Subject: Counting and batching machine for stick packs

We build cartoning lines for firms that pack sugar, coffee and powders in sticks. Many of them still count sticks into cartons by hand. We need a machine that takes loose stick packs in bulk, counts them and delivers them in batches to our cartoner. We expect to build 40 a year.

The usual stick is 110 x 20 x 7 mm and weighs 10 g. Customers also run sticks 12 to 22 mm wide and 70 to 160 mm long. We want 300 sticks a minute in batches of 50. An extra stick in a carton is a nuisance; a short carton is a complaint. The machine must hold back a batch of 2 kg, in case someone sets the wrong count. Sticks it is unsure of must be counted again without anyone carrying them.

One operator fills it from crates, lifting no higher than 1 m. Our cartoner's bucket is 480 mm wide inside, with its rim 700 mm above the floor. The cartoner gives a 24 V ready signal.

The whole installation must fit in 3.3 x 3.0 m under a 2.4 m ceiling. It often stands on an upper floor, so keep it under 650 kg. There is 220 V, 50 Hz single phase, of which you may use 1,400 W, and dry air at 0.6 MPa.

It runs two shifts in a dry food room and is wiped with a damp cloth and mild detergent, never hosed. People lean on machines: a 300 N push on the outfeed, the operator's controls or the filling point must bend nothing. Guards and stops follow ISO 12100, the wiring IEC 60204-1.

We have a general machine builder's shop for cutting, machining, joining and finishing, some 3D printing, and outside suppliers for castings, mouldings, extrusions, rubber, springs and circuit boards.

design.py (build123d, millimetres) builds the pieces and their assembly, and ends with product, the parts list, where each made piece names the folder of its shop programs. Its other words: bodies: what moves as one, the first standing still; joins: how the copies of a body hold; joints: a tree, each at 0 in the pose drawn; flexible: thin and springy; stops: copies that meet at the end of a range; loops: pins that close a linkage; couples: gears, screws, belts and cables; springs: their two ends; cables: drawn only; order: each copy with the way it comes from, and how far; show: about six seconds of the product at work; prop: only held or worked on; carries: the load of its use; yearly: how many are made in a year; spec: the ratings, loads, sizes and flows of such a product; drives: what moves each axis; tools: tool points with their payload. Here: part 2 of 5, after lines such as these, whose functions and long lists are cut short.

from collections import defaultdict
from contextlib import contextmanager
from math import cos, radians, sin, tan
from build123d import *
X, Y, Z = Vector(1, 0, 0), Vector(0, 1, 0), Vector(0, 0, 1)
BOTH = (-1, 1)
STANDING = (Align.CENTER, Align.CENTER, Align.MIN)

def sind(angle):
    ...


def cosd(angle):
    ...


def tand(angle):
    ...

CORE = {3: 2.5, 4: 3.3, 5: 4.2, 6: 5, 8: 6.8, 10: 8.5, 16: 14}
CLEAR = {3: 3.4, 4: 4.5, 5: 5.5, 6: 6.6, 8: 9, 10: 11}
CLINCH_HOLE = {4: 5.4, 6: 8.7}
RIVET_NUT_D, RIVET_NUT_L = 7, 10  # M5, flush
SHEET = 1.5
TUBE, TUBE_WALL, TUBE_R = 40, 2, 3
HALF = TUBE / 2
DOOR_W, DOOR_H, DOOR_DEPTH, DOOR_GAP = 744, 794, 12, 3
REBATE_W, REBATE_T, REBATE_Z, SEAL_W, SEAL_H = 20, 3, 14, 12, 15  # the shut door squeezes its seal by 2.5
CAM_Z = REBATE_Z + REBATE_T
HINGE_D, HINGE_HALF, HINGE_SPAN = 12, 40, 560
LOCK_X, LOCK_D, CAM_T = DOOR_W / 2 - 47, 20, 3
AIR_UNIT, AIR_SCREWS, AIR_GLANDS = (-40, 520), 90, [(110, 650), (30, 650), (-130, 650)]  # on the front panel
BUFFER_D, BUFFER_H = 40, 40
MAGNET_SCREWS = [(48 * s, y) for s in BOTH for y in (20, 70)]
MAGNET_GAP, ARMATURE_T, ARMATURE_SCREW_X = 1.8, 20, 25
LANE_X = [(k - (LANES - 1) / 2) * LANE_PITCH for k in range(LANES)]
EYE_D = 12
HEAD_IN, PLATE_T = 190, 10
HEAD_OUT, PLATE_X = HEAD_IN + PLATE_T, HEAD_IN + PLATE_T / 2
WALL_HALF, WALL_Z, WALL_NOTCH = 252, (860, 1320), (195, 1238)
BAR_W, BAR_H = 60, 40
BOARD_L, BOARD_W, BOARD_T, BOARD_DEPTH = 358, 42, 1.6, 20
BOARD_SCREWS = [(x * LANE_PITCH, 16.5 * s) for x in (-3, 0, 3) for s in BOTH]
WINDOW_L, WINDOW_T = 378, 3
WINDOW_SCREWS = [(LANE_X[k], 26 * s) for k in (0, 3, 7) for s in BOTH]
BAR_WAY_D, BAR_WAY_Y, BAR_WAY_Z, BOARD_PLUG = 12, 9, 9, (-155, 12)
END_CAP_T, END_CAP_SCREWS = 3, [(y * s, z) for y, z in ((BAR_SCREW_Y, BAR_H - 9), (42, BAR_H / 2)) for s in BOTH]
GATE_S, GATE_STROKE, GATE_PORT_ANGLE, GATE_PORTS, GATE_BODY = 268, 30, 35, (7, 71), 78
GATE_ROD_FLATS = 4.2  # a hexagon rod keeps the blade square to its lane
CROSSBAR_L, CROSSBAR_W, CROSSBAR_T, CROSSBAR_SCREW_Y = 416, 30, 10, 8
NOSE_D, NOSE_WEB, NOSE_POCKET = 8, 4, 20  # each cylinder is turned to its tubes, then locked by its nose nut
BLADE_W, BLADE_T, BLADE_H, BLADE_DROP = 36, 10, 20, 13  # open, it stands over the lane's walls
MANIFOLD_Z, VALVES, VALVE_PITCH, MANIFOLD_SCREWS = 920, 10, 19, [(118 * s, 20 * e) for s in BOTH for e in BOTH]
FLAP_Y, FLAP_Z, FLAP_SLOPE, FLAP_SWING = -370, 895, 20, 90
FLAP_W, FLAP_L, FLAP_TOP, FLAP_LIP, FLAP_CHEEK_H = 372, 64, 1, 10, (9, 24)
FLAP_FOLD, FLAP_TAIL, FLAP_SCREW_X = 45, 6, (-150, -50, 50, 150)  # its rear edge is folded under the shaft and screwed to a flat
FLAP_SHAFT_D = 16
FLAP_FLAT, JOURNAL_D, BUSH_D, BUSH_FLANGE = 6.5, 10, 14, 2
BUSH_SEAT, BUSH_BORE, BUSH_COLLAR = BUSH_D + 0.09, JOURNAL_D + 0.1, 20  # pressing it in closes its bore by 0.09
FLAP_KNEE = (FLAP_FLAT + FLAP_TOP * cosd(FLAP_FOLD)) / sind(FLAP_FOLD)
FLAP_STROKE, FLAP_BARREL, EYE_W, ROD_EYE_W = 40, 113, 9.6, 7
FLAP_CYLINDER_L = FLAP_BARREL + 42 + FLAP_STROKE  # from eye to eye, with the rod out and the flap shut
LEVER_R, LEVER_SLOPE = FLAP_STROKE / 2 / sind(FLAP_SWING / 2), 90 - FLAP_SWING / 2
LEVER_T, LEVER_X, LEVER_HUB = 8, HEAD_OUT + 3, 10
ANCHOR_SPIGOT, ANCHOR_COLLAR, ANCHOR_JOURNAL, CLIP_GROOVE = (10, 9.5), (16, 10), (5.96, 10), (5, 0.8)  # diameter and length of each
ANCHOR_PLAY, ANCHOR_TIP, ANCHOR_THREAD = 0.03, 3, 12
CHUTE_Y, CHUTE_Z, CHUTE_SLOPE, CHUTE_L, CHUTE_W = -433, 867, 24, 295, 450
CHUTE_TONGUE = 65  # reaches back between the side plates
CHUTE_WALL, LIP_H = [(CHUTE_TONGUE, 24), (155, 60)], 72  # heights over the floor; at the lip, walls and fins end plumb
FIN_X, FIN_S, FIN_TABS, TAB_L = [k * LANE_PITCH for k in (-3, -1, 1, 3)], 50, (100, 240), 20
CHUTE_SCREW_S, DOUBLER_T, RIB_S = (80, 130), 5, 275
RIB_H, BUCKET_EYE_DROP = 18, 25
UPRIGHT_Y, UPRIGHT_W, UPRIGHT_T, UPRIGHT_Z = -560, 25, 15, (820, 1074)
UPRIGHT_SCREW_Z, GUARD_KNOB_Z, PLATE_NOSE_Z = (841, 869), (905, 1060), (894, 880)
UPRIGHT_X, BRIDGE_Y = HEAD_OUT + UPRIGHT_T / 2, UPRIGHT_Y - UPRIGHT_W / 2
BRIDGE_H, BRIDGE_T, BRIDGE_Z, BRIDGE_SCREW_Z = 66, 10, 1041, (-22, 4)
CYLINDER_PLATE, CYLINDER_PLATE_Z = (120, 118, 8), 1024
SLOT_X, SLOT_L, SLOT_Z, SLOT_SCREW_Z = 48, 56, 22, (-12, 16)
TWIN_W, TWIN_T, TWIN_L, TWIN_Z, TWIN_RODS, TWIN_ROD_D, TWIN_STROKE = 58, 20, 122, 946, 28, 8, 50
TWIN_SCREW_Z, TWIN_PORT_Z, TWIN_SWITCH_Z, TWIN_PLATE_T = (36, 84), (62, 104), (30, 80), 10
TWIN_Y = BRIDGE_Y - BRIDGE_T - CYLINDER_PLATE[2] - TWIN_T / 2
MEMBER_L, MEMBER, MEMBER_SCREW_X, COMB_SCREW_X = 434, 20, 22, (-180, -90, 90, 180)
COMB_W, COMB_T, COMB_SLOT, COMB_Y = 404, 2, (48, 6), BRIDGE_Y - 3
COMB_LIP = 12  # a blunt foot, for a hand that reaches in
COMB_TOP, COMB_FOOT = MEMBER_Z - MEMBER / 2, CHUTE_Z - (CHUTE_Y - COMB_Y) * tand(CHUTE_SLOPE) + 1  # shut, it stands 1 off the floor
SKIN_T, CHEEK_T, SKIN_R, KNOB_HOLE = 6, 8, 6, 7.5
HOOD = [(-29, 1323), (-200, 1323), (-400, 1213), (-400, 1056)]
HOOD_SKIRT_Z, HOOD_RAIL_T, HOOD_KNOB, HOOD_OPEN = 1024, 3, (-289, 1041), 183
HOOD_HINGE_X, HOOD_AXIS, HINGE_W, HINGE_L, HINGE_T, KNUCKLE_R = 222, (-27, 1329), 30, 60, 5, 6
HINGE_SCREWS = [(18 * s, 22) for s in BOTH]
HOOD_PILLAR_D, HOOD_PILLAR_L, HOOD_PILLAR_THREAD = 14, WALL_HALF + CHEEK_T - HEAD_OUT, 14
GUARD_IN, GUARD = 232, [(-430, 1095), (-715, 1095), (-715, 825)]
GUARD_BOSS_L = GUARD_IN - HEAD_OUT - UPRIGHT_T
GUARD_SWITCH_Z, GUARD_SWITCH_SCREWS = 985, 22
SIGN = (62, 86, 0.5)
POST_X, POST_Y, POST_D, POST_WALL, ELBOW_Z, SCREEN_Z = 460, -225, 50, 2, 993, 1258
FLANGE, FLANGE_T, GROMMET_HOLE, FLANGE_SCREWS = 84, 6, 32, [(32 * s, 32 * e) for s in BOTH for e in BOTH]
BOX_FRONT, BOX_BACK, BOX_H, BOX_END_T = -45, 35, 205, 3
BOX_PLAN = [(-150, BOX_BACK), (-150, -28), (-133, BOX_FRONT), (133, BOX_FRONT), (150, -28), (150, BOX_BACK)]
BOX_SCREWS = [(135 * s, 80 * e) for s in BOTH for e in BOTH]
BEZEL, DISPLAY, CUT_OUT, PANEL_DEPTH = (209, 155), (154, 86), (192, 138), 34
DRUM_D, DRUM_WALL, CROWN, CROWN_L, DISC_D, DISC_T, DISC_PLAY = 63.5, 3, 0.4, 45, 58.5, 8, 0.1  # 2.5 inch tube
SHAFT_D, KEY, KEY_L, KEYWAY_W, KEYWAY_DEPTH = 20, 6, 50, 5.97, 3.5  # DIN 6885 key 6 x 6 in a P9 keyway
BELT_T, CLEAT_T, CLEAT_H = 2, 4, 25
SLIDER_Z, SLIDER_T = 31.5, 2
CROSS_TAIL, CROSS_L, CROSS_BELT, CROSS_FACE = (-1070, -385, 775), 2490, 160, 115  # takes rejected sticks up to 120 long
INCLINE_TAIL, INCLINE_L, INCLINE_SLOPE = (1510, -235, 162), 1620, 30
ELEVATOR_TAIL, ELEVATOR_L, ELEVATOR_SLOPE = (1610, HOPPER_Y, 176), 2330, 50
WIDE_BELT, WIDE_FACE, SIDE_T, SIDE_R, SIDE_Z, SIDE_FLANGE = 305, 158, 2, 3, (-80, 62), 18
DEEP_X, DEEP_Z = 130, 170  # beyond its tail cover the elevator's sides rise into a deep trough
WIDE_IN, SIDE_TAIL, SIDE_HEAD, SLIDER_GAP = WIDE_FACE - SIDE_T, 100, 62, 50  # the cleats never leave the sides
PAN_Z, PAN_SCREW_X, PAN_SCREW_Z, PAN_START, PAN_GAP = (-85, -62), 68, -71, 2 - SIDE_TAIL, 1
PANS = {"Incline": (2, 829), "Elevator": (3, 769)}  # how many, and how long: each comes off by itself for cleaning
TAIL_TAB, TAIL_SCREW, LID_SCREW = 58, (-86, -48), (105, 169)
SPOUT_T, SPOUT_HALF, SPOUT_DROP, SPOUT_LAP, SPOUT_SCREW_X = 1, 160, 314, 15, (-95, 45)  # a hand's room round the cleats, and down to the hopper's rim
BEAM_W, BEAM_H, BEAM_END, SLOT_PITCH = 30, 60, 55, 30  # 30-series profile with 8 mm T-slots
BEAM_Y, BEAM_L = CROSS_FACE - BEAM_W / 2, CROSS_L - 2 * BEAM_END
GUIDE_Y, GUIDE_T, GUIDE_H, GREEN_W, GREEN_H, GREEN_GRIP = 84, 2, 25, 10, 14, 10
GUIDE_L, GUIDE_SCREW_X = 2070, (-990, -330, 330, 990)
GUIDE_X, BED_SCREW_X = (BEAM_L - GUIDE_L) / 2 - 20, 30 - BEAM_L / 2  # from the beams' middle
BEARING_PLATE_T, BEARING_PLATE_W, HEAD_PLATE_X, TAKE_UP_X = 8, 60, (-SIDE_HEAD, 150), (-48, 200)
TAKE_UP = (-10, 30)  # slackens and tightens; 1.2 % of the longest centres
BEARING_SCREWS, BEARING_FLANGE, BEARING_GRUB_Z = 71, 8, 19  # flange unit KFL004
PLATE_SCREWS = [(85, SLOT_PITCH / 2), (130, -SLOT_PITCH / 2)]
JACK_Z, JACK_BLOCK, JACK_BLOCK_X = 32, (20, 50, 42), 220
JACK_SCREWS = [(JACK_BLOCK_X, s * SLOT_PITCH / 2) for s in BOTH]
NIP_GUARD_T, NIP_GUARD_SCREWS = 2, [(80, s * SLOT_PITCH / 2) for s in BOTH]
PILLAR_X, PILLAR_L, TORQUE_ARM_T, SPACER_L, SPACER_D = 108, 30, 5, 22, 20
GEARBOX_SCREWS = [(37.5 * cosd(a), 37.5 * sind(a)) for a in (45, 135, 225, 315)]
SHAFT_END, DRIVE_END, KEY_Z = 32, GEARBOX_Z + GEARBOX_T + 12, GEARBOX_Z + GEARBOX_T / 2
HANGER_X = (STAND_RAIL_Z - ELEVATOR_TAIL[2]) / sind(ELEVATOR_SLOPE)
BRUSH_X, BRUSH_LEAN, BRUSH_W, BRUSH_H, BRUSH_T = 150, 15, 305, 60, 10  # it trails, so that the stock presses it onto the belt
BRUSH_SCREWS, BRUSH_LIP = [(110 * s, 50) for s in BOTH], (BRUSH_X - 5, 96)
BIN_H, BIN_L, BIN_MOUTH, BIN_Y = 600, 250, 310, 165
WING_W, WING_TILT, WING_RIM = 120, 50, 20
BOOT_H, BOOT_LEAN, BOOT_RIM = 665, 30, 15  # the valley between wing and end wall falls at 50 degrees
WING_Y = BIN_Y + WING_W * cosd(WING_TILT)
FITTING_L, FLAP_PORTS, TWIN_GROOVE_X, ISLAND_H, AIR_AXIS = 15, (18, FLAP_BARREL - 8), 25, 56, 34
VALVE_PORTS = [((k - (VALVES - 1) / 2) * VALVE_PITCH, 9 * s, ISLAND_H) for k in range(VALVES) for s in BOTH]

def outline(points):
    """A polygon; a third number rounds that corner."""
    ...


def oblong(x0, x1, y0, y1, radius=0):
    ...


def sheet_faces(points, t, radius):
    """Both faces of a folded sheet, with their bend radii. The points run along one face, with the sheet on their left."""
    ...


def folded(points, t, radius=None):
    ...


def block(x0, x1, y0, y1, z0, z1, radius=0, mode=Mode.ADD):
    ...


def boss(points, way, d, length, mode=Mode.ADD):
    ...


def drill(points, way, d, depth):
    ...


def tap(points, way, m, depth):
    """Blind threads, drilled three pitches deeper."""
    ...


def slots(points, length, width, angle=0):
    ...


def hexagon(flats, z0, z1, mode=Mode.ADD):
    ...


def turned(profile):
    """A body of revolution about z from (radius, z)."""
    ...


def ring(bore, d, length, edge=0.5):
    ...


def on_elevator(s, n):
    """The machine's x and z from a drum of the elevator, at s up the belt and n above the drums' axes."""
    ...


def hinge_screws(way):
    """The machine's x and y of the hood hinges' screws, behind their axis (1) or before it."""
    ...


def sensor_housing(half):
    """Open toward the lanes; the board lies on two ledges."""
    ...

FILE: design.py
def make_emitter_housing():
    with BuildPart() as part:
        sensor_housing(HEAD_OUT)
        for s in BOTH:
            tap([(s * HEAD_OUT, *p) for p in END_CAP_SCREWS[:2]], X * -s, 5, 15)
    return part.part


def make_emitter_cap():
    with BuildPart() as part:
        block(-50, 50, -6.5, BAR_H + 5, 0, END_CAP_T, 5)
        drill(END_CAP_SCREWS, Z, CLEAR[5], END_CAP_T)
        drill([(-BAR_WAY_Y, BAR_WAY_Z)], Z, BAR_WAY_D, END_CAP_T)
    return part.part


def make_sensor_window():
    with BuildPart() as part:
        block(-WINDOW_L / 2, WINDOW_L / 2, -BAR_W / 2 - 1, BAR_W / 2 + 1, 0, WINDOW_T, 2)
        drill(WINDOW_SCREWS, Z, CLEAR[3], WINDOW_T)
    return part.part


def bare_board():
    block(-BOARD_L / 2, BOARD_L / 2, -BOARD_W / 2, BOARD_W / 2, 0, BOARD_T)
    drill(BOARD_SCREWS, Z, 3.2, BOARD_T)


def make_receiver_board():
    with BuildPart() as part:
        bare_board()
    return part.part


def make_emitter_board():
    with BuildPart() as part:
        bare_board()
    return part.part


def make_gate_crossbar():
    with BuildPart() as part:
        Box(CROSSBAR_L, CROSSBAR_W, CROSSBAR_T, align=STANDING)
        drill([(x, 0) for x in LANE_X], Z, NOSE_D + 0.2, CROSSBAR_T)
        drill([(x, 0) for x in LANE_X], Z, NOSE_POCKET, CROSSBAR_T - NOSE_WEB)
        drill([(s * PLATE_X, e * CROSSBAR_SCREW_Y) for s in BOTH for e in BOTH], Z, CLEAR[5], CROSSBAR_T)
    return part.part


def blade_outline():
    half = BLADE_W / 2
    return [(-half, 0, 1), (-half, -BLADE_H, 3), (half, -BLADE_H, 3), (half, 0, 1)]


def make_gate_blade():
    with BuildPart() as part:
        extrude(Plane.XZ * outline(blade_outline()), BLADE_T / 2, both=True)
        tap([(0, 0)], -Z, 4, 14)
    return part.part


def flap_seat():
    """The flat of the flap's shaft; its z looks outward."""
    return Plane(Rot(X=180 - FLAP_FOLD) * Pos(Z=FLAP_FLAT))


def make_flap():
    seat = flap_seat()
    tail = seat.from_local_coords((0, -FLAP_TAIL))
    with BuildPart() as part:
        extrude(Plane.YZ * folded([(tail.Y, tail.Z), (-FLAP_KNEE, FLAP_TOP), (-FLAP_L, FLAP_TOP), (-FLAP_L, FLAP_TOP - FLAP_LIP)], SHEET), FLAP_W / 2, both=True)
        drill([seat.from_local_coords((x, 0)) for x in FLAP_SCREW_X], seat.z_dir, CLEAR[4], SHEET)
    return part.part


def make_flap_cheek():
    root, tip, (low, high) = -FLAP_KNEE - 2, 2 * SHEET - FLAP_L, FLAP_CHEEK_H
    with BuildPart() as part:
        extrude(outline([(root, 0), (root, low, 2), (tip, high, 5), (tip, 0)]), SHEET, dir=Z)
    return part.part


def flap_shaft_profile():
    journal, body, shoulder = JOURNAL_D / 2 - 0.04, FLAP_SHAFT_D / 2, HEAD_IN - BUSH_FLANGE - 0.3
    left, right = -HEAD_OUT, LEVER_X + LEVER_T + 1
    return [(0, left), (journal - 0.5, left), (journal, left + 0.5), (journal, -shoulder), (body, -shoulder),
            (body, shoulder), (journal, shoulder), (journal, right - 0.5), (journal - 0.5, right), (0, right)]


def make_flap_shaft():
    pin = X.rotate(Axis.Z, LEVER_SLOPE + FLAP_FOLD - FLAP_SLOPE)
    with BuildPart() as part:
        turned(flap_shaft_profile())
        block(-FLAP_SHAFT_D, -FLAP_FLAT, -FLAP_SHAFT_D, FLAP_SHAFT_D, -HEAD_IN, HEAD_IN, mode=Mode.SUBTRACT)
        tap([(-FLAP_FLAT, 0, x) for x in FLAP_SCREW_X], X, 4, 8)
        drill([Z * (LEVER_X + LEVER_T / 2) - pin * JOURNAL_D], pin, 3, 2 * JOURNAL_D)  # the lever's cross pin sets the flap's slope
    return part.part


def make_flap_bush():
    bore, seat, collar = BUSH_BORE / 2, BUSH_SEAT / 2, BUSH_COLLAR / 2
    with BuildPart() as part:
        turned([(bore, -BUSH_FLANGE), (collar, -BUSH_FLANGE), (collar, 0), (seat, 0), (seat, PLATE_T - 0.5), (seat - 0.5, PLATE_T), (bore, PLATE_T)])
    return part.part


def make_flap_lever():
    hub, tip = LEVER_HUB, -LEVER_R - 6
    with BuildPart() as part:
        extrude(outline([(hub, -hub, 6), (hub, hub, 6), (-hub, hub, 20), (tip, 6, 5), (tip, -6, 5), (-hub, -hub, 20)]), LEVER_T, dir=Z)
        drill([(0, 0)], Z, JOURNAL_D, LEVER_T)
        drill([(-LEVER_R, 0)], Z, 5, LEVER_T)
        drill([(0, -hub, LEVER_T / 2)], Y, 3, 2 * hub)
    return part.part


def make_anchor_pin():
    """The flap cylinder swings on its journal; a screw draws its collar against the side plate."""
    spigot, collar, journal, groove = [d / 2 for d, _ in (ANCHOR_SPIGOT, ANCHOR_COLLAR, ANCHOR_JOURNAL, CLIP_GROOVE)]
    fit, foot, shoulder = spigot - ANCHOR_PLAY / 2, -ANCHOR_SPIGOT[1], ANCHOR_COLLAR[1]
    clip = shoulder + ANCHOR_JOURNAL[1]
    land, tip = clip + CLIP_GROOVE[1], clip + ANCHOR_TIP
    with BuildPart() as part:
        turned([(0, foot), (fit - 0.5, foot), (fit, foot + 0.5), (fit, 0), (collar, 0), (collar, shoulder), (journal, shoulder), (journal, clip),
                (groove, clip), (groove, land), (journal, land), (journal, tip - 0.5), (journal - 0.5, tip), (0, tip)])
        tap([(0, 0, foot)], Z, 6, ANCHOR_THREAD)
    return part.part


# ---------------------------------------------------------------- collector and guards

def chute_lip():
    """The top front corner of a wall or a fin."""
    return LIP_H * tand(CHUTE_SLOPE) - CHUTE_L, LIP_H, 5


def make_chute():
    half, neck = CHUTE_W / 2, 2 * SHEET
    (start, low), (knee, high) = CHUTE_WALL
    wall = outline([(-start, neck), (-start, low, 5), (-knee, high, 60), chute_lip(), (-CHUTE_L, neck)])
    with BuildPart() as part:
        extrude(Plane.XZ.offset(start) * folded([(-half, neck), (-half, -SHEET), (half, -SHEET), (half, neck)], SHEET), CHUTE_L - start, dir=-Y)
        for s in BOTH:
            extrude(Plane.YZ.offset(s * half) * wall, SHEET, dir=X * -s)
        block(1 - HEAD_IN, HEAD_IN - 1, -start - 10, 0, -SHEET, 0, 3)
        with Locations(*[(x, -s) for x in FIN_X for s in FIN_TABS]):
            Box(SHEET + 0.2, TAB_L + 0.2, 4 * SHEET, mode=Mode.SUBTRACT)
        drill([(e * PLATE_X, -s) for e in BOTH for s in CHUTE_SCREW_S], -Z, CLEAR[5], SHEET)
    return part.part


def make_chute_doubler():
    with BuildPart() as part:  # leads a hand's weight from the chute's wall to its screws
        block(-26, 26, -RIB_S, -CHUTE_TONGUE - 3, -DOUBLER_T, 0, 2)
        drill([(0, -s) for s in CHUTE_SCREW_S], -Z, CLEAR[5], DOUBLER_T)
    return part.part


def make_chute_rib():
    """Spans the chute's lip from doubler to doubler, and carries the eye for the cartoner's bucket."""
    with BuildPart() as part:
        block(-PLATE_X - 26, PLATE_X + 26, -RIB_H, 0, 0, DOUBLER_T)
        block(-15, 15, -BUCKET_EYE_DROP - 14, -5, 0, DOUBLER_T, 6)
        drill([(0, -BUCKET_EYE_DROP)], Z, EYE_D + 0.3, DOUBLER_T)
    return part.part


def make_chute_fin():
    with BuildPart() as part:
        extrude(outline([(-FIN_S, 0), (-FIN_S, 2), chute_lip(), (-CHUTE_L, 0)]), SHEET, dir=Z)
        for s in FIN_TABS:
            block(-s - TAB_L / 2, -s + TAB_L / 2, -SHEET, 0, 0, SHEET)
    return part.part


def make_eye_tab():
    with BuildPart() as part:
        extrude(outline([(-15, 25), (-15, -15, 6), (15, -15, 6), (15, 25)]), SHEET, dir=Z)
        drill([(0, 0)], Z, EYE_D + 0.3, SHEET)
    return part.part


def make_upright():
    foot = UPRIGHT_Z[0]
    with BuildPart() as part:
        Box(UPRIGHT_T, UPRIGHT_W, UPRIGHT_Z[1] - foot, align=STANDING)
        drill([(-UPRIGHT_T / 2, 0, z - foot) for z in UPRIGHT_SCREW_Z], X, CLEAR[6], UPRIGHT_T)
        drill([(-UPRIGHT_T / 2, 0, z - foot) for z in GUARD_KNOB_Z], X, 6, UPRIGHT_T)
        drill([(-UPRIGHT_T / 2, 0, GUARD_SWITCH_Z + s * GUARD_SWITCH_SCREWS / 2 - foot) for s in BOTH], X, 4, UPRIGHT_T)
        tap([(0, -UPRIGHT_W / 2, BRIDGE_Z + z - foot) for z in BRIDGE_SCREW_Z], Y, 5, 13)
    return part.part


def make_bridge():
    half = HEAD_OUT + UPRIGHT_T
    with BuildPart() as part:
        block(-half, half, -BRIDGE_H / 2, BRIDGE_H / 2, 0, BRIDGE_T, 2)
        with Locations(*[(s * UPRIGHT_X, z, BRIDGE_T) for s in BOTH for z in BRIDGE_SCREW_Z]):
            CounterSinkHole(CLEAR[5] / 2, 2.24 * 5 / 2, counter_sink_angle=90)
        drill([(s * SLOT_X, z) for s in BOTH for z in SLOT_SCREW_Z], Z, 6, BRIDGE_T)
    return part.part


def make_cylinder_plate():
    width, height, t = CYLINDER_PLATE
    with BuildPart() as part:
        block(-width / 2, width / 2, -height / 2, height / 2, 0, t, 3)
        extrude(slots([(s * SLOT_X, SLOT_Z) for s in BOTH], SLOT_L, CLEAR[6], 90), t, mode=Mode.SUBTRACT)
        drill([(0, TWIN_Z + z - CYLINDER_PLATE_Z) for z in TWIN_SCREW_Z], Z, 5, t)
    return part.part


def make_cross_member():
    with BuildPart() as part:
        Box(MEMBER_L, MEMBER, MEMBER)
        drill([(s * MEMBER_SCREW_X, 0, -MEMBER / 2) for s in BOTH], Z, CLEAR[5], MEMBER)
        tap([(x, 0, -MEMBER / 2) for x in COMB_SCREW_X], Z, 5, 11)
    return part.part


def make_stop_comb():
    """A channel under the cross member; its slots straddle the chute's fins, and its foot is a lip along the floor."""
    back, foot, (slot_l, slot_w) = COMB_Y - TWIN_Y, COMB_FOOT - COMB_TOP, COMB_SLOT
    tip = (back - COMB_LIP * cosd(CHUTE_SLOPE), foot - COMB_LIP * sind(CHUTE_SLOPE))
    with BuildPart() as part:
        extrude(Plane.YZ * folded([tip, (back, foot), (back, 0), (1 - MEMBER / 2, 0)], COMB_T), COMB_W / 2, both=True)
        extrude(Plane.XZ.offset(-back) * slots([(x, foot) for x in FIN_X], 2 * slot_l, slot_w, 90), COMB_LIP + COMB_T, dir=-Y, mode=Mode.SUBTRACT)
        drill([(x, 0) for x in (*COMB_SCREW_X, -MEMBER_SCREW_X, MEMBER_SCREW_X)], -Z, CLEAR[5], COMB_T)
    return part.part


def make_hood_skin():
    with BuildPart() as part:
        extrude(Plane.YZ * folded([(y, z - HOOD[0][1]) for y, z in HOOD], SKIN_T, SKIN_R), WALL_HALF, both=True)
        drill(hinge_screws(-1), -Z, 6.5, SKIN_T)
    return part.part


def make_hood_cheek():
    back = -PLATE_T - 2
    skirt = [(-330, HOOD[-1][1], 6), (-315, HOOD_SKIRT_Z, 6), (back, HOOD_SKIRT_Z, 4), (back, HOOD[0][1] - 16, 4)]
    with BuildPart() as part:
        extrude(outline(sheet_faces(HOOD, SKIN_T, SKIN_R)[0] + skirt), CHEEK_T, dir=Z)
        drill([HOOD_KNOB], Z, KNOB_HOLE, CHEEK_T)
    return part.part


def make_hood_rail():
    with BuildPart() as part:
        block(-WALL_HALF, WALL_HALF, HOOD_AXIS[0] + 2, HOOD_AXIS[0] + HINGE_W, 0, HOOD_RAIL_T, 3)
        drill(hinge_screws(1), Z, CLEAR[5], HOOD_RAIL_T)
    return part.part


def make_hood_pillar():
    with BuildPart() as part:
        ring(0, HOOD_PILLAR_D, HOOD_PILLAR_L)
        tap([(0, 0)], Z, 6, HOOD_PILLAR_THREAD)
    return part.part


def make_guard_skin():
    with BuildPart() as part:
        extrude(Plane.YZ * folded([(y - GUARD[1][0], z - GUARD[1][1]) for y, z in GUARD], SKIN_T, SKIN_R), GUARD_IN, both=True)
    return part.part


def make_guard_cheek():
    over_conveyor = [(-540, GUARD[-1][1], 6), (-505, 856, 6), (GUARD[0][0], 856, 4)]
    with BuildPart() as part:
        extrude(outline(sheet_faces(GUARD, SKIN_T, SKIN_R)[0] + over_conveyor), CHEEK_T, dir=Z)
        drill([(UPRIGHT_Y, z) for z in GUARD_KNOB_Z], Z, KNOB_HOLE, CHEEK_T)
    return part.part


def make_guard_boss():
    with BuildPart() as part:
        ring(KNOB_HOLE, SPACER_D, GUARD_BOSS_L)
    return part.part


def make_sign_plate():
    with BuildPart() as part:
        block(-SIGN[0] / 2, SIGN[0] / 2, 0, SIGN[1], 0, SIGN[2], 2)
    return part.part


# ---------------------------------------------------------------- screen and post

def mitred_tube(length):
    """Round tube along z whose lower end is mitred through the origin."""
    boss([(0, 0, -POST_D)], Z, POST_D, length + POST_D)
    drill([(0, 0, -POST_D)], Z, POST_D - 2 * POST_WALL, length + POST_D)
    split(bisect_by=Plane(origin=(0, 0, 0), z_dir=(1, 0, 1)))


def make_screen_post():
    with BuildPart() as part:
        mitred_tube(SCREEN_Z - ELBOW_Z)
    return part.part


def make_screen_arm():
    with BuildPart() as part:
        mitred_tube(POST_X - HEAD_OUT - FLANGE_T)
    return part.part


def make_arm_flange():
    with BuildPart() as part:
        block(-FLANGE / 2, FLANGE / 2, -FLANGE / 2, FLANGE / 2, 0, FLANGE_T, 10)
        drill([(0, 0)], Z, GROMMET_HOLE, FLANGE_T)
        drill(FLANGE_SCREWS, Z, CLEAR[6], FLANGE_T)
    return part.part


def make_screen_shell():
    with BuildPart() as part:
        extrude(folded([(-122, BOX_BACK)] + BOX_PLAN + [(122, BOX_BACK)], SHEET), BOX_H / 2 - BOX_END_T, both=True)
        with Locations((0, BOX_FRONT)):
            Box(CUT_OUT[0], 4 * SHEET, CUT_OUT[1], mode=Mode.SUBTRACT)  # the 7-inch panel's cut-out
        drill([(x, BOX_BACK, z) for x, z in BOX_SCREWS], -Y, CLINCH_HOLE[4], SHEET)
    return part.part


def make_screen_top():
    with BuildPart() as part:
        extrude(outline([p + (2 * SHEET,) for p in BOX_PLAN]), BOX_END_T, dir=Z)
    return part.part


def make_screen_base():
    with BuildPart() as part:
        extrude(outline([p + (2 * SHEET,) for p in BOX_PLAN]), BOX_END_T, dir=Z)
        drill([(0, 0)], Z, GROMMET_HOLE, BOX_END_T)
    return part.part


def make_screen_back():
    with BuildPart() as part:
        block(-146, 146, 2 - BOX_H / 2, BOX_H / 2 - 2, 0, SHEET, 4)
        drill(BOX_SCREWS, Z, CLEAR[4], SHEET)
    return part.part


# ---------------------------------------------------------------- belts

def beam_section():
    """Outline and hollows of the 30 x 60 profile."""
    slot = [(-4.1, 0), (-4.1, 2.2), (-8.25, 2.2), (-8.25, 5), (-4.25, 9), (4.25, 9), (8.25, 5), (8.25, 2.2), (4.1, 2.2), (4.1, 0)]
    pair, points = (-SLOT_PITCH / 2, SLOT_PITCH / 2), []
    for turn in range(4):
        face, depth, centres = (BEAM_H, BEAM_W, pair) if turn % 2 else (BEAM_W, BEAM_H, (0,))
        side = [(1 - face / 2, 0)] + [(c + x, y) for c in centres for x, y in slot] + [(face / 2 - 1, 0)]
        points += [tuple(Vector(x, y - depth / 2).rotate(Axis.Z, 90 * turn))[:2] for x, y in side]
    quarter = [(12.8, 4.5), (8.5, 4.5), (4, 9)]
    upper = quarter + [(-x, y) for x, y in quarter[::-1]]
    ports = [[(3.4 * cosd(a), c + 3.4 * sind(a)) for a in range(0, 360, 30)] for c in pair]
    return points, [upper + [(x, -y) for x, y in upper[::-1]]] + ports


def make_conveyor_beam():
    edge, hollows = beam_section()
    with BuildPart() as part:
        extrude(Plane.YZ * outline(edge), BEAM_L / 2, both=True)
        extrude(Plane.YZ * outline(hollows[0]), BEAM_L / 2, both=True, mode=Mode.SUBTRACT)
        drill([(-BEAM_L / 2, 0, s * SLOT_PITCH / 2) for s in BOTH], X, CORE[8], BEAM_L)
    return part.part


def bed_screws(s):
    """Along one beam, from its middle: one at the tail, and those that also hold the guide."""
    return [(x, s * BEAM_Y) for x in (BED_SCREW_X, *[GUIDE_X + x for x in GUIDE_SCREW_X])]


def make_conveyor_bed():
    with BuildPart() as part:
        block(-BEAM_L / 2, BEAM_L / 2, 2 - CROSS_FACE, CROSS_FACE - 2, 0, SHEET, 2)
        drill([p for s in BOTH for p in bed_screws(s)], Z, CLEAR[6], SHEET)
    return part.part


def make_guide_strip():
    with BuildPart() as part:
        extrude(Plane.YZ * folded([(0, GUIDE_H), (0, 0), (CROSS_FACE - 3 - GUIDE_Y, 0)], GUIDE_T), GUIDE_L / 2, both=True)
        drill([(x, BEAM_Y - GUIDE_Y) for x in GUIDE_SCREW_X], Z, CLEAR[6], GUIDE_T)
    return part.part


def make_nip_guard():
    tip = -20 - TAKE_UP[1]
    with BuildPart() as part:  # closes the belt's loop 3 mm from the drum's end
        block(tip, 95, 0.5 - BEAM_H / 2, BEAM_H / 2 - 0.5, 0, NIP_GUARD_T, 10)
        extrude(slots([(tip, 0)], 2 * (24 - tip), SHAFT_D + 4), NIP_GUARD_T, mode=Mode.SUBTRACT)
        drill(NIP_GUARD_SCREWS, Z, CLEAR[6], NIP_GUARD_T)
    return part.part


def pan_starts(title):
    count, length = PANS[title]
    return [PAN_START + k * (length + PAN_GAP) for k in range(count)]


def pan_end(title):
    return pan_starts(title)[-1] + PANS[title][1]


def pan_screws(title, starts):
    return [(start + x, PAN_SCREW_Z) for start in starts for x in (PAN_SCREW_X, PANS[title][1] - PAN_SCREW_X)]


def side_web(start, end, top):
    """A length of the side at +y, with its flange turned outward."""
    extrude(Plane.YZ.offset(start) * folded([(SIDE_FLANGE, top), (-SIDE_T, top), (-SIDE_T, SIDE_Z[0])], SIDE_T, SIDE_R), end - start, dir=X)


def side_holes(title, length):
    """Open slots for the drums' shafts, and the holes for jack, pans and tail cover."""
    low, top = SIDE_Z
    for drum, beyond, inward in ((0, SIDE_TAIL, 1), (length, SIDE_HEAD, -1)):
        end = drum - beyond * inward
        extrude(Plane.XZ * slots([(end, 0)], 2 * (beyond + 24), SHAFT_D + 4), SIDE_T, dir=-Y, mode=Mode.SUBTRACT)
        extrude(Plane.XZ * outline([(end, low), (end + 6 * inward, low), (end, low + 6)]), SIDE_T, dir=-Y, mode=Mode.SUBTRACT)
    drill([(x, 0, z) for x, z in JACK_SCREWS], -Y, CLINCH_HOLE[6], SIDE_T)
    drill([(x, 0, z) for x, z in (TAIL_SCREW, *pan_screws(title, pan_starts(title)))], -Y, CLEAR[4], SIDE_T)
    drill([(LID_SCREW[0], LID_SCREW[1] - WIDE_FACE, top)], -Z, CLINCH_HOLE[4], SIDE_T)


def incline_side():
    side_web(-SIDE_TAIL, INCLINE_L + SIDE_HEAD, SIDE_Z[1])
    side_holes("Incline", INCLINE_L)


def elevator_side():
    """Low under the tail cover, and deep from the boot to the head."""
    (low, lid), relief, bend = SIDE_Z, DEEP_X - 2 * SIDE_T, SIDE_R + 2 * SIDE_T
    crest = wall_x(BOOT_LEAN, DEEP_Z) - 12
    side_web(-SIDE_TAIL, relief, lid)
    side_web(crest, ELEVATOR_L + SIDE_HEAD, DEEP_Z)
    rise = [(relief, low), (crest, low), (crest, DEEP_Z - bend), (DEEP_X, BRUSH_LIP[1], 10), (DEEP_X, lid - bend), (relief, lid - bend)]
    extrude(Plane.XZ * outline(rise), SIDE_T, dir=-Y)
    side_holes("Elevator", ELEVATOR_L)
    drill([(HANGER_X, 0, 0)], -Y, CLINCH_HOLE[6], SIDE_T)
    drill([(ELEVATOR_L + x, 0, PAN_SCREW_Z) for x in SPOUT_SCREW_X], -Y, CLEAR[4], SIDE_T)


def plate_holes(length, side):
    drill([p for x, y in PLATE_SCREWS for p in ((x, 0, -side * y), (length - x, 0, side * y))], -Y, CLINCH_HOLE[6], SIDE_T)


def make_left_incline_side():
    with BuildPart() as part:
        incline_side()
        plate_holes(INCLINE_L, 1)
    return part.part


def make_right_incline_side():
    with BuildPart() as part:
        incline_side()
        plate_holes(INCLINE_L, -1)
        mirror(about=Plane.XZ, mode=Mode.REPLACE)
    return part.part


def make_front_elevator_side():
    with BuildPart() as part:
        elevator_side()
        plate_holes(ELEVATOR_L, 1)
    return part.part


def make_rear_elevator_side():
    with BuildPart() as part:
        elevator_side()
        plate_holes(ELEVATOR_L, -1)
        mirror(about=Plane.XZ, mode=Mode.REPLACE)
    return part.part


def make_incline_bed():
    with BuildPart() as part:
        block(SLIDER_GAP, INCLINE_L - SLIDER_GAP, -WIDE_IN, WIDE_IN, -SLIDER_T, 0)
    return part.part


def make_elevator_bed():
    with BuildPart() as part:
        block(SLIDER_GAP, ELEVATOR_L - SLIDER_GAP, -WIDE_IN, WIDE_IN, -SLIDER_T, 0)
    return part.part


def under_pan(title):
    """Shuts the return run in, between the sides."""
    (floor, edge), length = PAN_Z, PANS[title][1]
    channel = [(-WIDE_IN, edge), (-WIDE_IN, floor), (WIDE_IN, floor), (WIDE_IN, edge)]
    pan = extrude(Plane.YZ * folded(channel, SHEET), length, dir=X)
    fillet(pan.edges().filter_by(Axis.Y).group_by(Axis.Z)[-1], 5)
    drill([(x, -WIDE_IN, z) for x, z in pan_screws(title, [0])], Y, CLINCH_HOLE[4], 2 * WIDE_IN)


def make_incline_pan():
    with BuildPart() as part:
        under_pan("Incline")
    return part.part


def make_elevator_pan():
    with BuildPart() as part:
        under_pan("Elevator")
    return part.part


def brush_plane():
    """Its origin lies at the bristles' tips, and its z looks toward the stock."""
    return Plane((BRUSH_X, 0, DRUM_D / 2 + BELT_T), x_dir=Y, z_dir=(cosd(BRUSH_LEAN), 0, sind(BRUSH_LEAN)))


def make_tail_cover():
    """End plate and lid over a tail drum; the lid's upstand carries the brush and backs its bristles."""
    end, lid, brush = -SIDE_TAIL, SIDE_Z[1], brush_plane()
    knee, crest = [brush.from_local_coords((0, y)) for y in ((lid - brush.origin.Z) / cosd(BRUSH_LEAN), BRUSH_H)]
    tabs = [(end + TAIL_TAB, WIDE_IN), (end, WIDE_IN), (end, -WIDE_IN), (end + TAIL_TAB, -WIDE_IN)]
    with BuildPart() as part:
        extrude(Plane.XZ * folded([(end + SHEET, PAN_Z[0]), (end + SHEET, lid), (knee.X, lid), (crest.X, crest.Z)], SHEET), WIDE_IN - 4, both=True)
        extrude(Pos(Z=-3) * folded(tabs, SHEET), lid - 4, both=True)
        block(end + 8, LID_SCREW[0] + 20, -WIDE_FACE - SIDE_FLANGE, WIDE_FACE + SIDE_FLANGE, lid, lid + SHEET, 4)
        drill([(LID_SCREW[0], s * LID_SCREW[1], lid) for s in BOTH], Z, CLEAR[4], SHEET)
        drill([(TAIL_SCREW[0], -WIDE_IN, TAIL_SCREW[1])], Y, CLINCH_HOLE[4], 2 * WIDE_IN)
        drill([brush.from_local_coords(p) for p in BRUSH_SCREWS], -brush.z_dir, CLINCH_HOLE[4], SHEET)
    return part.part


def spout_throat(back=0):
    """From the head drum: just under the end of the elevator's last pan, or so far back along it."""
    return on_elevator(pan_end("Elevator") - ELEVATOR_L + 2 - back, PAN_Z[0] - 1)


def make_spout_cheek():
    """Drawn in the machine's x and z from the head drum; it lies inside the elevator's side and reaches under the pan."""
    inner, pan, reach, back = SPOUT_HALF - SPOUT_T, pan_end("Elevator") - ELEVATOR_L + 2, SIDE_HEAD - 20, spout_throat(SPOUT_LAP)
    mouth = [back, spout_throat(), on_elevator(pan, PAN_Z[1]), on_elevator(reach, PAN_Z[1]) + (10,), on_elevator(reach, 145)]
    with BuildPart() as part:
        extrude(outline([(-inner, inner, SPOUT_T), (-inner, -SPOUT_DROP), (back[0], -SPOUT_DROP), *mouth, (mouth[-1][0], inner)]), SPOUT_T, dir=Z)
        drill([on_elevator(x, PAN_SCREW_Z) for x in SPOUT_SCREW_X], Z, CLINCH_HOLE[4], SPOUT_T)
    return part.part


def make_spout_skin():
    with BuildPart() as part:
        extrude(Plane.XZ * folded([(SPOUT_HALF / 2, SPOUT_HALF), (-SPOUT_HALF, SPOUT_HALF), (-SPOUT_HALF, -SPOUT_DROP)], SPOUT_T), WIDE_IN, both=True)
    return part.part


def make_spout_back():
    with BuildPart() as part:
        block(-WIDE_IN, WIDE_IN, -SPOUT_DROP, round(spout_throat(SPOUT_LAP)[1]) - 2, 0, SPOUT_T)
    return part.part


def wall_x(lean, n=SIDE_Z[1]):
    """Where an end wall, which leans up the belt from the lip over its brush, crosses that height."""
    return BRUSH_LIP[0] + (n - BRUSH_LIP[1]) * tand(lean)


def brush_way(lean, n=SIDE_Z[1]):
    """Between the sides, from the foot of an end wall at that height to the lip over its brush: a notch, or a tongue."""
    high = abs(BRUSH_LIP[1] - n) / cosd(lean)
    return oblong(1 - WIDE_IN, WIDE_IN - 1, -high, high, 1)

def make_bin_cheek():
    top = (-BIN_H * sind(BRUSH_LEAN), BIN_H * cosd(BRUSH_LEAN))
    with BuildPart() as part:
        extrude(outline([(0, 0), (BIN_L, 0), (top[0] + BIN_MOUTH * cosd(INCLINE_SLOPE), top[1] - BIN_MOUTH * sind(INCLINE_SLOPE), 10), top]), SHEET, dir=Z)
    return part.part


def make_bin_front():
    with BuildPart() as part:
        block(-BIN_Y - 5, BIN_Y + 5, 0.5, BIN_H, 0, SHEET, 1)
        extrude(brush_way(BRUSH_LEAN), SHEET, dir=Z, mode=Mode.SUBTRACT)
    return part.part


def rimmed_wall(top, left, right, below):
    """A wall in the xz plane whose level top edge is folded out toward -y; below: its other corners, from left to right."""
    neck = top - 3 * SHEET
    extrude(Plane.YZ.offset(left) * folded([(0, neck), (0, top), (-BOOT_RIM, top)], SHEET), right - left, dir=X)
    extrude(Plane.XZ * outline([(right, neck), (left, neck), *below]), SHEET, dir=-Y)


def boot_corner(n):
    """The boot's end wall at that height over the drums' axes."""
    return on_elevator(wall_x(BOOT_LEAN, n), n)


def boot_mouth(n):
    """Where a line along the belt at that height, and the end wall, reach the boot's rim."""
    x, z = boot_corner(n)
    rise = BOOT_H - 3 * SHEET - z
    return x - rise / tand(ELEVATOR_SLOPE), x + rise * tand(ELEVATOR_SLOPE - BOOT_LEAN)


def make_boot_wing():
    """The boot's front: a flare from the elevator's side, folded up into a plumb wall under the incline's head."""
    root = DEEP_Z + SHEET * cosd(WING_TILT)
    fold = root + WING_W * sind(WING_TILT)
    neck, rim = fold + SHEET, fold + WING_RIM
    start = wall_x(BOOT_LEAN, neck)
    end, tip = [(BOOT_H - 3 * SHEET - n * cosd(ELEVATOR_SLOPE)) / sind(ELEVATOR_SLOPE) for n in (rim, root)]
    belt = Rot(Y=ELEVATOR_SLOPE)  # its -x runs up the belt
    flare = belt * Pos(0, WING_Y - BIN_Y, root) * Rot(X=180 - WING_TILT)
    with BuildPart() as part:
        rimmed_wall(BOOT_H, *boot_mouth(rim), [on_elevator(end, neck), boot_corner(neck)])
        extrude(belt * (Plane.YZ.offset(-end) * folded([(WING_Y - BIN_Y, root), (0, fold), (0, neck)], SHEET)), end - start, dir=Plane(belt).x_dir)
        for corner, edge in ((wall_x(BOOT_LEAN, root), start), (tip, end)):
            extrude(flare * outline([(-corner, 0), (-edge, WING_W - SHEET), (-edge, 0)]), SHEET, dir=Plane(flare).z_dir)
    return part.part


def make_boot_wall():
    with BuildPart() as part:
        rimmed_wall(BOOT_H, *boot_mouth(DEEP_Z), [boot_corner(DEEP_Z)])
        mirror(about=Plane.XZ, mode=Mode.REPLACE)
    return part.part


def make_boot_end():
    """Its x is the machine's y, and its z runs up its slope."""
    edge, wide, knee = BIN_Y + 6, WING_Y + 6, WING_W * sind(WING_TILT) / cosd(BOOT_LEAN)
    top = (BOOT_H - boot_corner(DEEP_Z)[1]) / cosd(ELEVATOR_SLOPE - BOOT_LEAN)
    with BuildPart() as part:
        rimmed_wall(top, -wide, edge, [(-wide, knee), (-edge, 0), (edge, 0)])
        extrude(Plane.XZ * brush_way(BOOT_LEAN, DEEP_Z), SHEET, dir=-Y)
    return part.part


def bearing_seat():
    drill([(0, 0)], Z, SHAFT_D + 4, BEARING_PLATE_T)
    drill([(s * BEARING_SCREWS / 2, 0) for s in BOTH], Z, 8, BEARING_PLATE_T)


def make_head_plate():
    with BuildPart() as part:
        block(*HEAD_PLATE_X, -BEARING_PLATE_W / 2, BEARING_PLATE_W / 2, 0, BEARING_PLATE_T, 12)
        bearing_seat()
        drill(PLATE_SCREWS, Z, CLEAR[6], BEARING_PLATE_T)
        drill([(PILLAR_X, 0)], Z, 8, BEARING_PLATE_T)
    return part.part


def make_take_up_plate():
    tip, ear = TAKE_UP_X
    with BuildPart() as part:
        extrude(Plane.XZ * folded([(tip, 0), (ear, 0), (ear, JACK_Z + 18)], BEARING_PLATE_T, 12), BEARING_PLATE_W / 2, both=True)
        bearing_seat()
        extrude(Pos(X=sum(TAKE_UP) / 2) * slots(PLATE_SCREWS, TAKE_UP[1] - TAKE_UP[0] + CLEAR[6], CLEAR[6]), BEARING_PLATE_T, mode=Mode.SUBTRACT)
        drill([(ear, 0, JACK_Z)], -X, 8, BEARING_PLATE_T)
    return part.part


def make_jack_block():
    with BuildPart() as part:
        Box(*JACK_BLOCK, align=STANDING)
        drill([(0, s * SLOT_PITCH / 2) for s in BOTH], Z, CLEAR[6], JACK_BLOCK[2])
    return part.part


def make_torque_arm():
    with BuildPart() as part:
        extrude(outline([(-40, -40, 12), (40, -40, 12), (PILLAR_X + 15, -13, 10), (PILLAR_X + 15, 13, 10), (40, 40, 12), (-40, 40, 12)]), TORQUE_ARM_T, dir=Z)
        drill([(0, 0)], Z, 50.2, TORQUE_ARM_T)  # on the gearbox's 50 mm spigot
        drill(GEARBOX_SCREWS, Z, CLEAR[6], TORQUE_ARM_T)
        drill([(PILLAR_X, 0)], Z, CLEAR[8], TORQUE_ARM_T)
    return part.part


def make_long_spacer():
    with BuildPart() as part:
        ring(CLEAR[8], SPACER_D, PILLAR_L)
    return part.part


def make_spacer():
    with BuildPart() as part:
        ring(CLEAR[6], SPACER_D, SPACER_L)
    return part.part


def drum_shell(width):
    """Crowned by a taper at each end, and bored for its discs."""
    r, half = DRUM_D / 2, width / 2
    end = [(r, half - CROWN_L), (r - CROWN, half), (DISC_D / 2, half), (DISC_D / 2, half - DISC_T), (r - DRUM_WALL, half - DISC_T)]
    turned(end + [(radius, -z) for radius, z in end[::-1]])


def make_narrow_drum():
    with BuildPart() as part:
        drum_shell(CROSS_BELT)
    return part.part


def make_wide_drum():
    with BuildPart() as part:
        drum_shell(WIDE_BELT)
    return part.part


def make_drum_disc():
    with BuildPart() as part:
        ring(SHAFT_D + DISC_PLAY, DISC_D - DISC_PLAY, DISC_T)
    return part.part


def drum_shaft(face, driven):
    r, low, high = SHAFT_D / 2, -face - SHAFT_END, face + (DRIVE_END if driven else SHAFT_END)
    turned([(0, low), (r - 1, low), (r, low + 1), (r, high - 1), (r - 1, high), (0, high)])
    if driven:
        extrude(Plane.YZ.offset(r - KEYWAY_DEPTH) * slots([(0, face + KEY_Z)], KEY_L, KEYWAY_W, 90), KEY, mode=Mode.SUBTRACT)


def make_narrow_tail_shaft():
    with BuildPart() as part:
        drum_shaft(CROSS_FACE, False)
    return part.part


def make_narrow_drive_shaft():
    with BuildPart() as part:
        drum_shaft(CROSS_FACE, True)
    return part.part


def make_wide_tail_shaft():
    with BuildPart() as part:
        drum_shaft(WIDE_FACE, False)
    return part.part


def make_wide_drive_shaft():
    with BuildPart() as part:
        drum_shaft(WIDE_FACE, True)
    return part.part


# ---------------------------------------------------------------- standard parts

FLATS = {4: 7, 5: 8, 6: 10, 8: 13, 12: 18, 16: 24, 20: 30}


def shank(m, length):
    tip = min(0.6, 0.12 * m)
    return [(0, -length), (m / 2 - tip, -length), (m / 2, tip - length)]


def make_cap_screw(m, length):
    r, key = {3: (2.75, 2.5), 4: (3.5, 3), 5: (4.25, 4), 6: (5, 5), 8: (6.5, 6), 10: (8, 8)}[m]
    with BuildPart() as part:
        turned(shank(m, length) + [(m / 2, 0), (r, 0), (r, 0.9 * m), (0.9 * r, m), (0, m)])
        hexagon(key, 0.45 * m, m, Mode.SUBTRACT)
    return part.part


def make_button_screw(m, length):
    r, key = {3: (2.85, 2), 4: (3.8, 2.5), 5: (4.75, 3), 6: (5.25, 4)}[m]
    high = 0.55 * m
    with BuildPart() as part:
        with BuildSketch(Plane.XZ):
            with BuildLine():
                Polyline((0.4 * r, high), (0, high), *shank(m, length), (m / 2, 0), (r, 0), (r, 0.15 * high))
                ThreePointArc((r, 0.15 * high), (0.76 * r, 0.65 * high), (0.4 * r, high))
            make_face()
        revolve(axis=Axis.Z)
        hexagon(key, 0.4 * high, high, Mode.SUBTRACT)
    return part.part


def make_countersunk_screw(m, length):
    with BuildPart() as part:
        turned(shank(m, length) + [(m / 2, -0.62 * m), (1.12 * m, 0), (0, 0)])
        hexagon(m - 2, -0.44 * m, 0, Mode.SUBTRACT)
    return part.part


def make_hex_bolt(m, length):
    with BuildPart() as part:
        turned(shank(m, length) + [(m / 2, 0), (0, 0)])
        hexagon(FLATS[m], 0, 0.66 * m)
    return part.part


def make_set_screw(m, length):
    with BuildPart() as part:
        turned(shank(m, length) + [(m / 2, 0), (0, 0)])
        hexagon(m / 2, -m / 2, 0, Mode.SUBTRACT)
    return part.part


def make_nut(m, height):
    with BuildPart() as part:
        hexagon(FLATS[m], 0, height)
        drill([(0, 0)], Z, m, height)
    return part.part


def make_lock_nut(m, body, height):
    with BuildPart() as part:
        hexagon(FLATS[m], 0, body)
        turned([(0, body), (0.47 * FLATS[m], body), (0.4 * FLATS[m], height), (0, height)])
        drill([(0, 0)], Z, m, height)
    return part.part


def make_clinch_nut(m, d, height):
    with BuildPart() as part:
        turned([(m / 2, -0.9), (CLINCH_HOLE[m] / 2, -0.9), (CLINCH_HOLE[m] / 2, 0), (d / 2, 0), (d / 2, height), (m / 2, height)])
    return part.part


def make_rivet_nut():
    with BuildPart() as part:
        turned([(2.5, 0), (RIVET_NUT_D / 2, 0), (RIVET_NUT_D / 2, 0.5 - RIVET_NUT_L), (RIVET_NUT_D / 2 - 0.5, -RIVET_NUT_L), (2.5, -RIVET_NUT_L)])
    return part.part


def make_washer(bore, d, t):
    with BuildPart() as part:
        boss([(0, 0)], Z, d, t)
        drill([(0, 0)], Z, bore, t)
    return part.part


def make_earth_lug():
    with BuildPart() as part:
        boss([(0, 0)], Z, 10, 1)
        block(0, 12, -2, 2, 0, 1)
        boss([(9, 0, 3.2)], X, 5.6, 11)
        drill([(0, 0)], Z, 5.3, 1)
    return part.part


def make_spring_pin(d, length):
    with BuildPart() as part:  # 0.3 to 0.6 over its hole when free; drawn closed
        ring(0.6 * d, d, length, d / 10)
    return part.part


def make_shoulder_screw(length):
    with BuildPart() as part:  # ISO 7379, 6 mm shoulder, M5
        turned(shank(5, 9.5) + [(2.5, 0), (2.98, 0), (2.98, length), (5, length), (5, length + 4.5), (0, length + 4.5)])
        hexagon(3, length + 2, length + 4.5, Mode.SUBTRACT)
    return part.part


def make_e_clip():
    with BuildPart() as part:  # DIN 6799, size 5
        boss([(0, 0)], Z, 11, 0.7)
        drill([(0, 0)], Z, CLIP_GROOVE[0], 0.7)
        block(0, 6, -2.05, 2.05, 0, 0.7, mode=Mode.SUBTRACT)
    return part.part


def make_slot_nut():
    half = [(3.9, -0.7), (3.9, -2.2), (7.5, -2.2), (7.5, -5), (4.5, -8)]
    with BuildPart() as part:
        extrude(Plane.YZ * outline(half + [(-y, z) for y, z in half[::-1]]), 8, both=True)
        drill([(0, 0)], -Z, 6, 9)
    return part.part


def make_drum_key():
    with BuildPart() as part:
        extrude(slots([(0, 0)], KEY_L, KEY), KEY)
    return part.part


def make_star_knob(length):
    with BuildPart() as part:
        turned(shank(6, length) + [(3, 0), (7, 0), (7, 4), (14, 5), (14, 11), (12, 13), (0, 13)])
        with PolarLocations(16, 6):
            Cylinder(4.5, 14, align=STANDING, mode=Mode.SUBTRACT)
    return part.part


def make_levelling_foot():
    with BuildPart() as part:
        turned([(0, 0), (32.5, 0), (32.5, 8), (14, 20), (8, 20), (8, 129), (7, 130), (0, 130)])
        hexagon(17, 20, 30)
    return part.part


def make_gland():
    with BuildPart() as part:
        turned([(0, -8), (8, -8), (8, 0), (7.6, 0), (7.6, 5.5), (10.6, 5.5), (10.6, 19), (7.6, 25), (0, 25)])
        hexagon(19, 0, 3.5)
        drill([(0, 0, -8)], Z, 10, 33)
    return part.part


def make_grommet(hole):
    seat = hole / 2
    with BuildPart() as part:
        turned([(seat - 3, -PLATE_T), (seat - 1, -PLATE_T), (seat, 1 - PLATE_T), (seat, 0), (seat + 3, 0), (seat + 3, 3, 2), (seat - 3, 3, 2)])
    return part.part


def make_door_seal():
    x, y = [size / 2 + DOOR_GAP - REBATE_W for size in (DOOR_W, DOOR_H)]
    with BuildPart() as part:
        block(-x - SEAL_W, x + SEAL_W, -y - SEAL_W, y + SEAL_W, 0, SEAL_H)
        block(-x, x, -y, y, 0, SEAL_H, mode=Mode.SUBTRACT)
    return part.part


def make_cable_tie():
    """Round a stand post and the thin cable on its left face."""
    with BuildPart() as part:
        for grow, mode in ((1.2, Mode.ADD), (0, Mode.SUBTRACT)):
            edge, r = HALF + grow, TUBE_R + grow
            extrude(outline([(edge, -edge, r), (edge, edge, r), (-edge, edge, r), (-edge - 4.2, 0, 2 + grow), (-edge, -edge, r)]), 4.8, dir=Z, mode=mode)
        block(-HALF, 8 - HALF, HALF, HALF + 6, -1.5, 6.3, 1)
    return part.part


def make_hinge_pin_half():
    with BuildPart() as part:
        turned([(0, -HINGE_HALF), (HINGE_D / 2, -HINGE_HALF, 4), (HINGE_D / 2, -0.1), (3.45, -0.1), (3.45, 20, 1), (0, 20)])
        block(0, HINGE_D / 2 + 0.5, 1, 11, 5 - HINGE_HALF, -2)
    return part.part


def make_hinge_socket_half():
    with BuildPart() as part:
        turned([(0, HINGE_HALF), (HINGE_D / 2, HINGE_HALF, 4), (HINGE_D / 2, 0), (3.5, 0), (3.5, 21), (0, 21)])
        block(3.8, HINGE_D / 2 + 0.5, -16, -1, 2, HINGE_HALF - 5)
    return part.part


def hinge_leaf(way, knuckles):
    """Half of a torque hinge whose axis is x."""
    top = HINGE_T - KNUCKLE_R
    block(-HINGE_L / 2, HINGE_L / 2, *sorted((way * (KNUCKLE_R + 0.5), way * HINGE_W)), -KNUCKLE_R, top, 2)
    for start, end in knuckles:
        boss([(start, 0, 0)], X, 2 * KNUCKLE_R - 1, end - start)
        block(start, end, *sorted((way * 2, way * 10)), -KNUCKLE_R, top)
    with Locations(*[(x, way * y, top) for x, y in HINGE_SCREWS]):
        CounterSinkHole(CLEAR[5] / 2, 2.24 * 5 / 2, counter_sink_angle=90)


def make_fixed_hinge_leaf():
    with BuildPart() as part:
        hinge_leaf(1, [(-HINGE_L / 2, -10.1), (10.1, HINGE_L / 2)])
        boss([(-HINGE_L / 2, 0, 0)], X, 5.95, HINGE_L)
    return part.part


def make_moving_hinge_leaf():
    with BuildPart() as part:
        hinge_leaf(-1, [(-10, 10)])
        drill([(-10, 0, 0)], X, 6, 20)
    return part.part


def make_lock_barrel():
    with BuildPart() as part:
        turned([(6, -4), (14, -4, 2), (14, 0), (LOCK_D / 2, 0), (LOCK_D / 2, 14), (6, 14)])
    return part.part


def make_lock_spindle():
    with BuildPart() as part:
        turned([(0, -8), (9, -8), (9, -4.1), (5.95, -4.1), (5.95, 14.1), (8, 14.1), (8, CAM_Z), (0, CAM_Z)])
        block(-3, 3, -20, 20, -24, -8, 2)
        block(-4, 4, -4, 4, CAM_Z, CAM_Z + 2.8)
        drill([(0, 0, CAM_Z + 3)], -Z, 6, 14)
    return part.part


# ---------------------------------------------------------------- bought drives

def make_rubber_buffer():
    r = BUFFER_D / 2
    with BuildPart() as part:
        turned(shank(8, 10) + [(4, 0), (r, 0), (r, BUFFER_H), (4, BUFFER_H), (4, BUFFER_H - 13), (0, BUFFER_H - 13)])
    return part.part


def make_drive_magnet():
    pole = ARMATURE_T / 2 + MAGNET_GAP
    with BuildPart() as part:
        block(-57, 57, pole, 80, 0, 6, 3)
        block(-38, 38, 62, 72, 6, 62)
        block(-24, 24, 18, 50, 10, 64, 4)
        block(-38, 38, 50, 62, 20, 56)
        for x, half in ((-32, 6), (0, 12), (32, 6)):
            block(x - half, x + half, pole, 50, 20, 56)
        extrude(slots(MAGNET_SCREWS, 10, CLEAR[6], 90), 6, mode=Mode.SUBTRACT)  # to set the air gap
    return part.part


def make_armature():
    with BuildPart() as part:
        block(-38, 38, -ARMATURE_T / 2, ARMATURE_T / 2, -55, 0)
        drill([(s * ARMATURE_SCREW_X, 0) for s in BOTH], -Z, 8, 19)
    return part.part


def make_gate_cylinder():
    with BuildPart() as part:
        turned([(2, -8), (4, -8), (4, 0), (7, 0), (7, 14), (5.5, 14), (5.5, GATE_BODY - 14), (7, GATE_BODY - 14), (7, GATE_BODY, 1),
                (0, GATE_BODY), (0, GATE_STROKE + 26), (5, GATE_STROKE + 26), (5, 20), (2, 20)])
        hexagon(GATE_ROD_FLATS + 0.04, -8, 20, Mode.SUBTRACT)
        block(6, 8, -7, 7, 0, GATE_BODY, mode=Mode.SUBTRACT)
        drill([(6, 0, z) for z in GATE_PORTS], -X, 5, 3.7)
    return part.part


def make_gate_rod():
    piston = GATE_STROKE + 20
    with BuildPart() as part:
        turned(shank(4, BLADE_DROP + 12) + [(2, piston), (4.95, piston), (4.95, piston + 6), (0, piston + 6)])
        hexagon(GATE_ROD_FLATS, 4 - BLADE_DROP, piston)
    return part.part


def make_flap_cylinder():
    with BuildPart() as part:
        cap, nose = FLAP_BARREL - 16, FLAP_BARREL + 8
        turned([(0, 10), (9.5, 10), (9.5, 26), (9, 26), (9, cap), (9.5, cap), (9.5, FLAP_BARREL), (5, FLAP_BARREL), (5, nose), (2.55, nose),
                (2.55, 56 + FLAP_STROKE), (8, 56 + FLAP_STROKE), (8, 48), (0, 48)])
        extrude(Plane.YZ * oblong(-7, 7, -7, 16, 5), EYE_W / 2, both=True)
        drill([(-EYE_W / 2, 0)], X, 6.05, EYE_W)
        boss([(0, 6, z) for z in FLAP_PORTS], Y, 9, 4)
        drill([(0, 10, z) for z in FLAP_PORTS], -Y, 5, 4.5)
    return part.part


def make_flap_rod():
    with BuildPart() as part:
        piston = 48 + FLAP_STROKE
        turned([(0, piston), (7.95, piston), (7.95, piston + 8), (2.5, piston + 8), (2.5, FLAP_CYLINDER_L - 10), (0, FLAP_CYLINDER_L - 10)])
        extrude(Plane.YZ * oblong(-6, 6, FLAP_CYLINDER_L - 22, FLAP_CYLINDER_L + 6, 4), ROD_EYE_W / 2, both=True)
        drill([(-ROD_EYE_W / 2, 0, FLAP_CYLINDER_L)], X, 6.05, ROD_EYE_W)
    return part.part


def make_twin_cylinder():
    bores = [(s * TWIN_RODS / 2, 0) for s in BOTH]
    with BuildPart() as part:
        block(-TWIN_W / 2, TWIN_W / 2, -TWIN_T / 2, TWIN_T / 2, 0, TWIN_L, 2)
        drill(bores, Z, TWIN_ROD_D + 0.1, 40)
        drill([p + (40,) for p in bores], Z, 16, TWIN_STROKE + 14)
        for s in BOTH:  # switch grooves
            block(s * TWIN_GROOVE_X - 2, s * TWIN_GROOVE_X + 2, -TWIN_T / 2, 4 - TWIN_T / 2, 0, TWIN_L, mode=Mode.SUBTRACT)
        drill([(0, -TWIN_T / 2, z) for z in TWIN_SCREW_Z], Y, CLEAR[5], TWIN_T)
        drill([(0, -TWIN_T / 2, z) for z in TWIN_SCREW_Z], Y, 10, 7)
        drill([(-TWIN_W / 2, 0, z) for z in TWIN_PORT_Z], X, 5, 4.5)
    return part.part


def make_twin_rods():
    top = -TWIN_STROKE - 1
    with BuildPart() as part:
        block(0.5 - TWIN_W / 2, TWIN_W / 2 - 0.5, 1 - TWIN_T / 2, TWIN_T / 2 - 1, top - TWIN_PLATE_T, top, 2)
        boss([(s * TWIN_RODS / 2, 0, top) for s in BOTH], Z, TWIN_ROD_D, 40 - top)
        boss([(s * TWIN_RODS / 2, 0, 40) for s in BOTH], Z, 15.9, 14)
        drill([(s * MEMBER_SCREW_X, 0, top) for s in BOTH], -Z, 5, TWIN_PLATE_T)
    return part.part


def make_reed_switch():
    with BuildPart() as part:
        Box(4, 4, 22, align=STANDING)
    return part.part


def make_air_fitting():
    with BuildPart() as part:
        turned([(0, -3), (2.5, -3), (2.5, 0), (3.9, 0), (3.9, 12), (3, 12), (3, 13.5), (4.2, 13.5), (4.2, FITTING_L), (0, FITTING_L)])
        hexagon(8, 0, 5)
        drill([(0, 0, FITTING_L)], -Z, 4.1, 10)
        drill([(0, 0, -3)], Z, 2, FITTING_L)
    return part.part


def make_valve_island():
    half = VALVES * VALVE_PITCH / 2
    with BuildPart() as part:
        block(-125, 125, -28, 28, 0, 8, 3)
        block(-110, 110, -28, 28, 8, 32)
        with GridLocations(VALVE_PITCH, 0, VALVES, 1):
            with Locations((0, -10, 32)):
                Box(VALVE_PITCH - 1, 76, ISLAND_H - 32, align=STANDING)
        drill(MANIFOLD_SCREWS, Z, CLEAR[5], 8)
        drill(VALVE_PORTS, -Z, 5, 4.5)
        boss([(s * half, 28, 20) for s in BOTH], Y, 15, 12)  # 8 mm air inlet and multi-pin socket
    return part.part


def make_air_unit():
    with BuildPart() as part:
        block(-70, 70, -12, 12, 0, 12)
        for x in (-46, 0, 46):  # filter-regulator, dump valve, pressure switch
            block(x - 22, x + 22, -22, 22, 12, 56, 4)
        boss([(-82, 0, AIR_AXIS)], X, 16, 164)
        boss([(-46, -22, AIR_AXIS)], -Y, 38, 80)
        boss([(-46, 22, AIR_AXIS)], Y, 32, 50)
        boss([(-46, 0, 56)], Z, 40, 20)
        block(-15, 60, 22, 55, 20, 48, 3)
        drill([(s * AIR_SCREWS / 2, 0) for s in BOTH], Z, 5, 11)
    return part.part
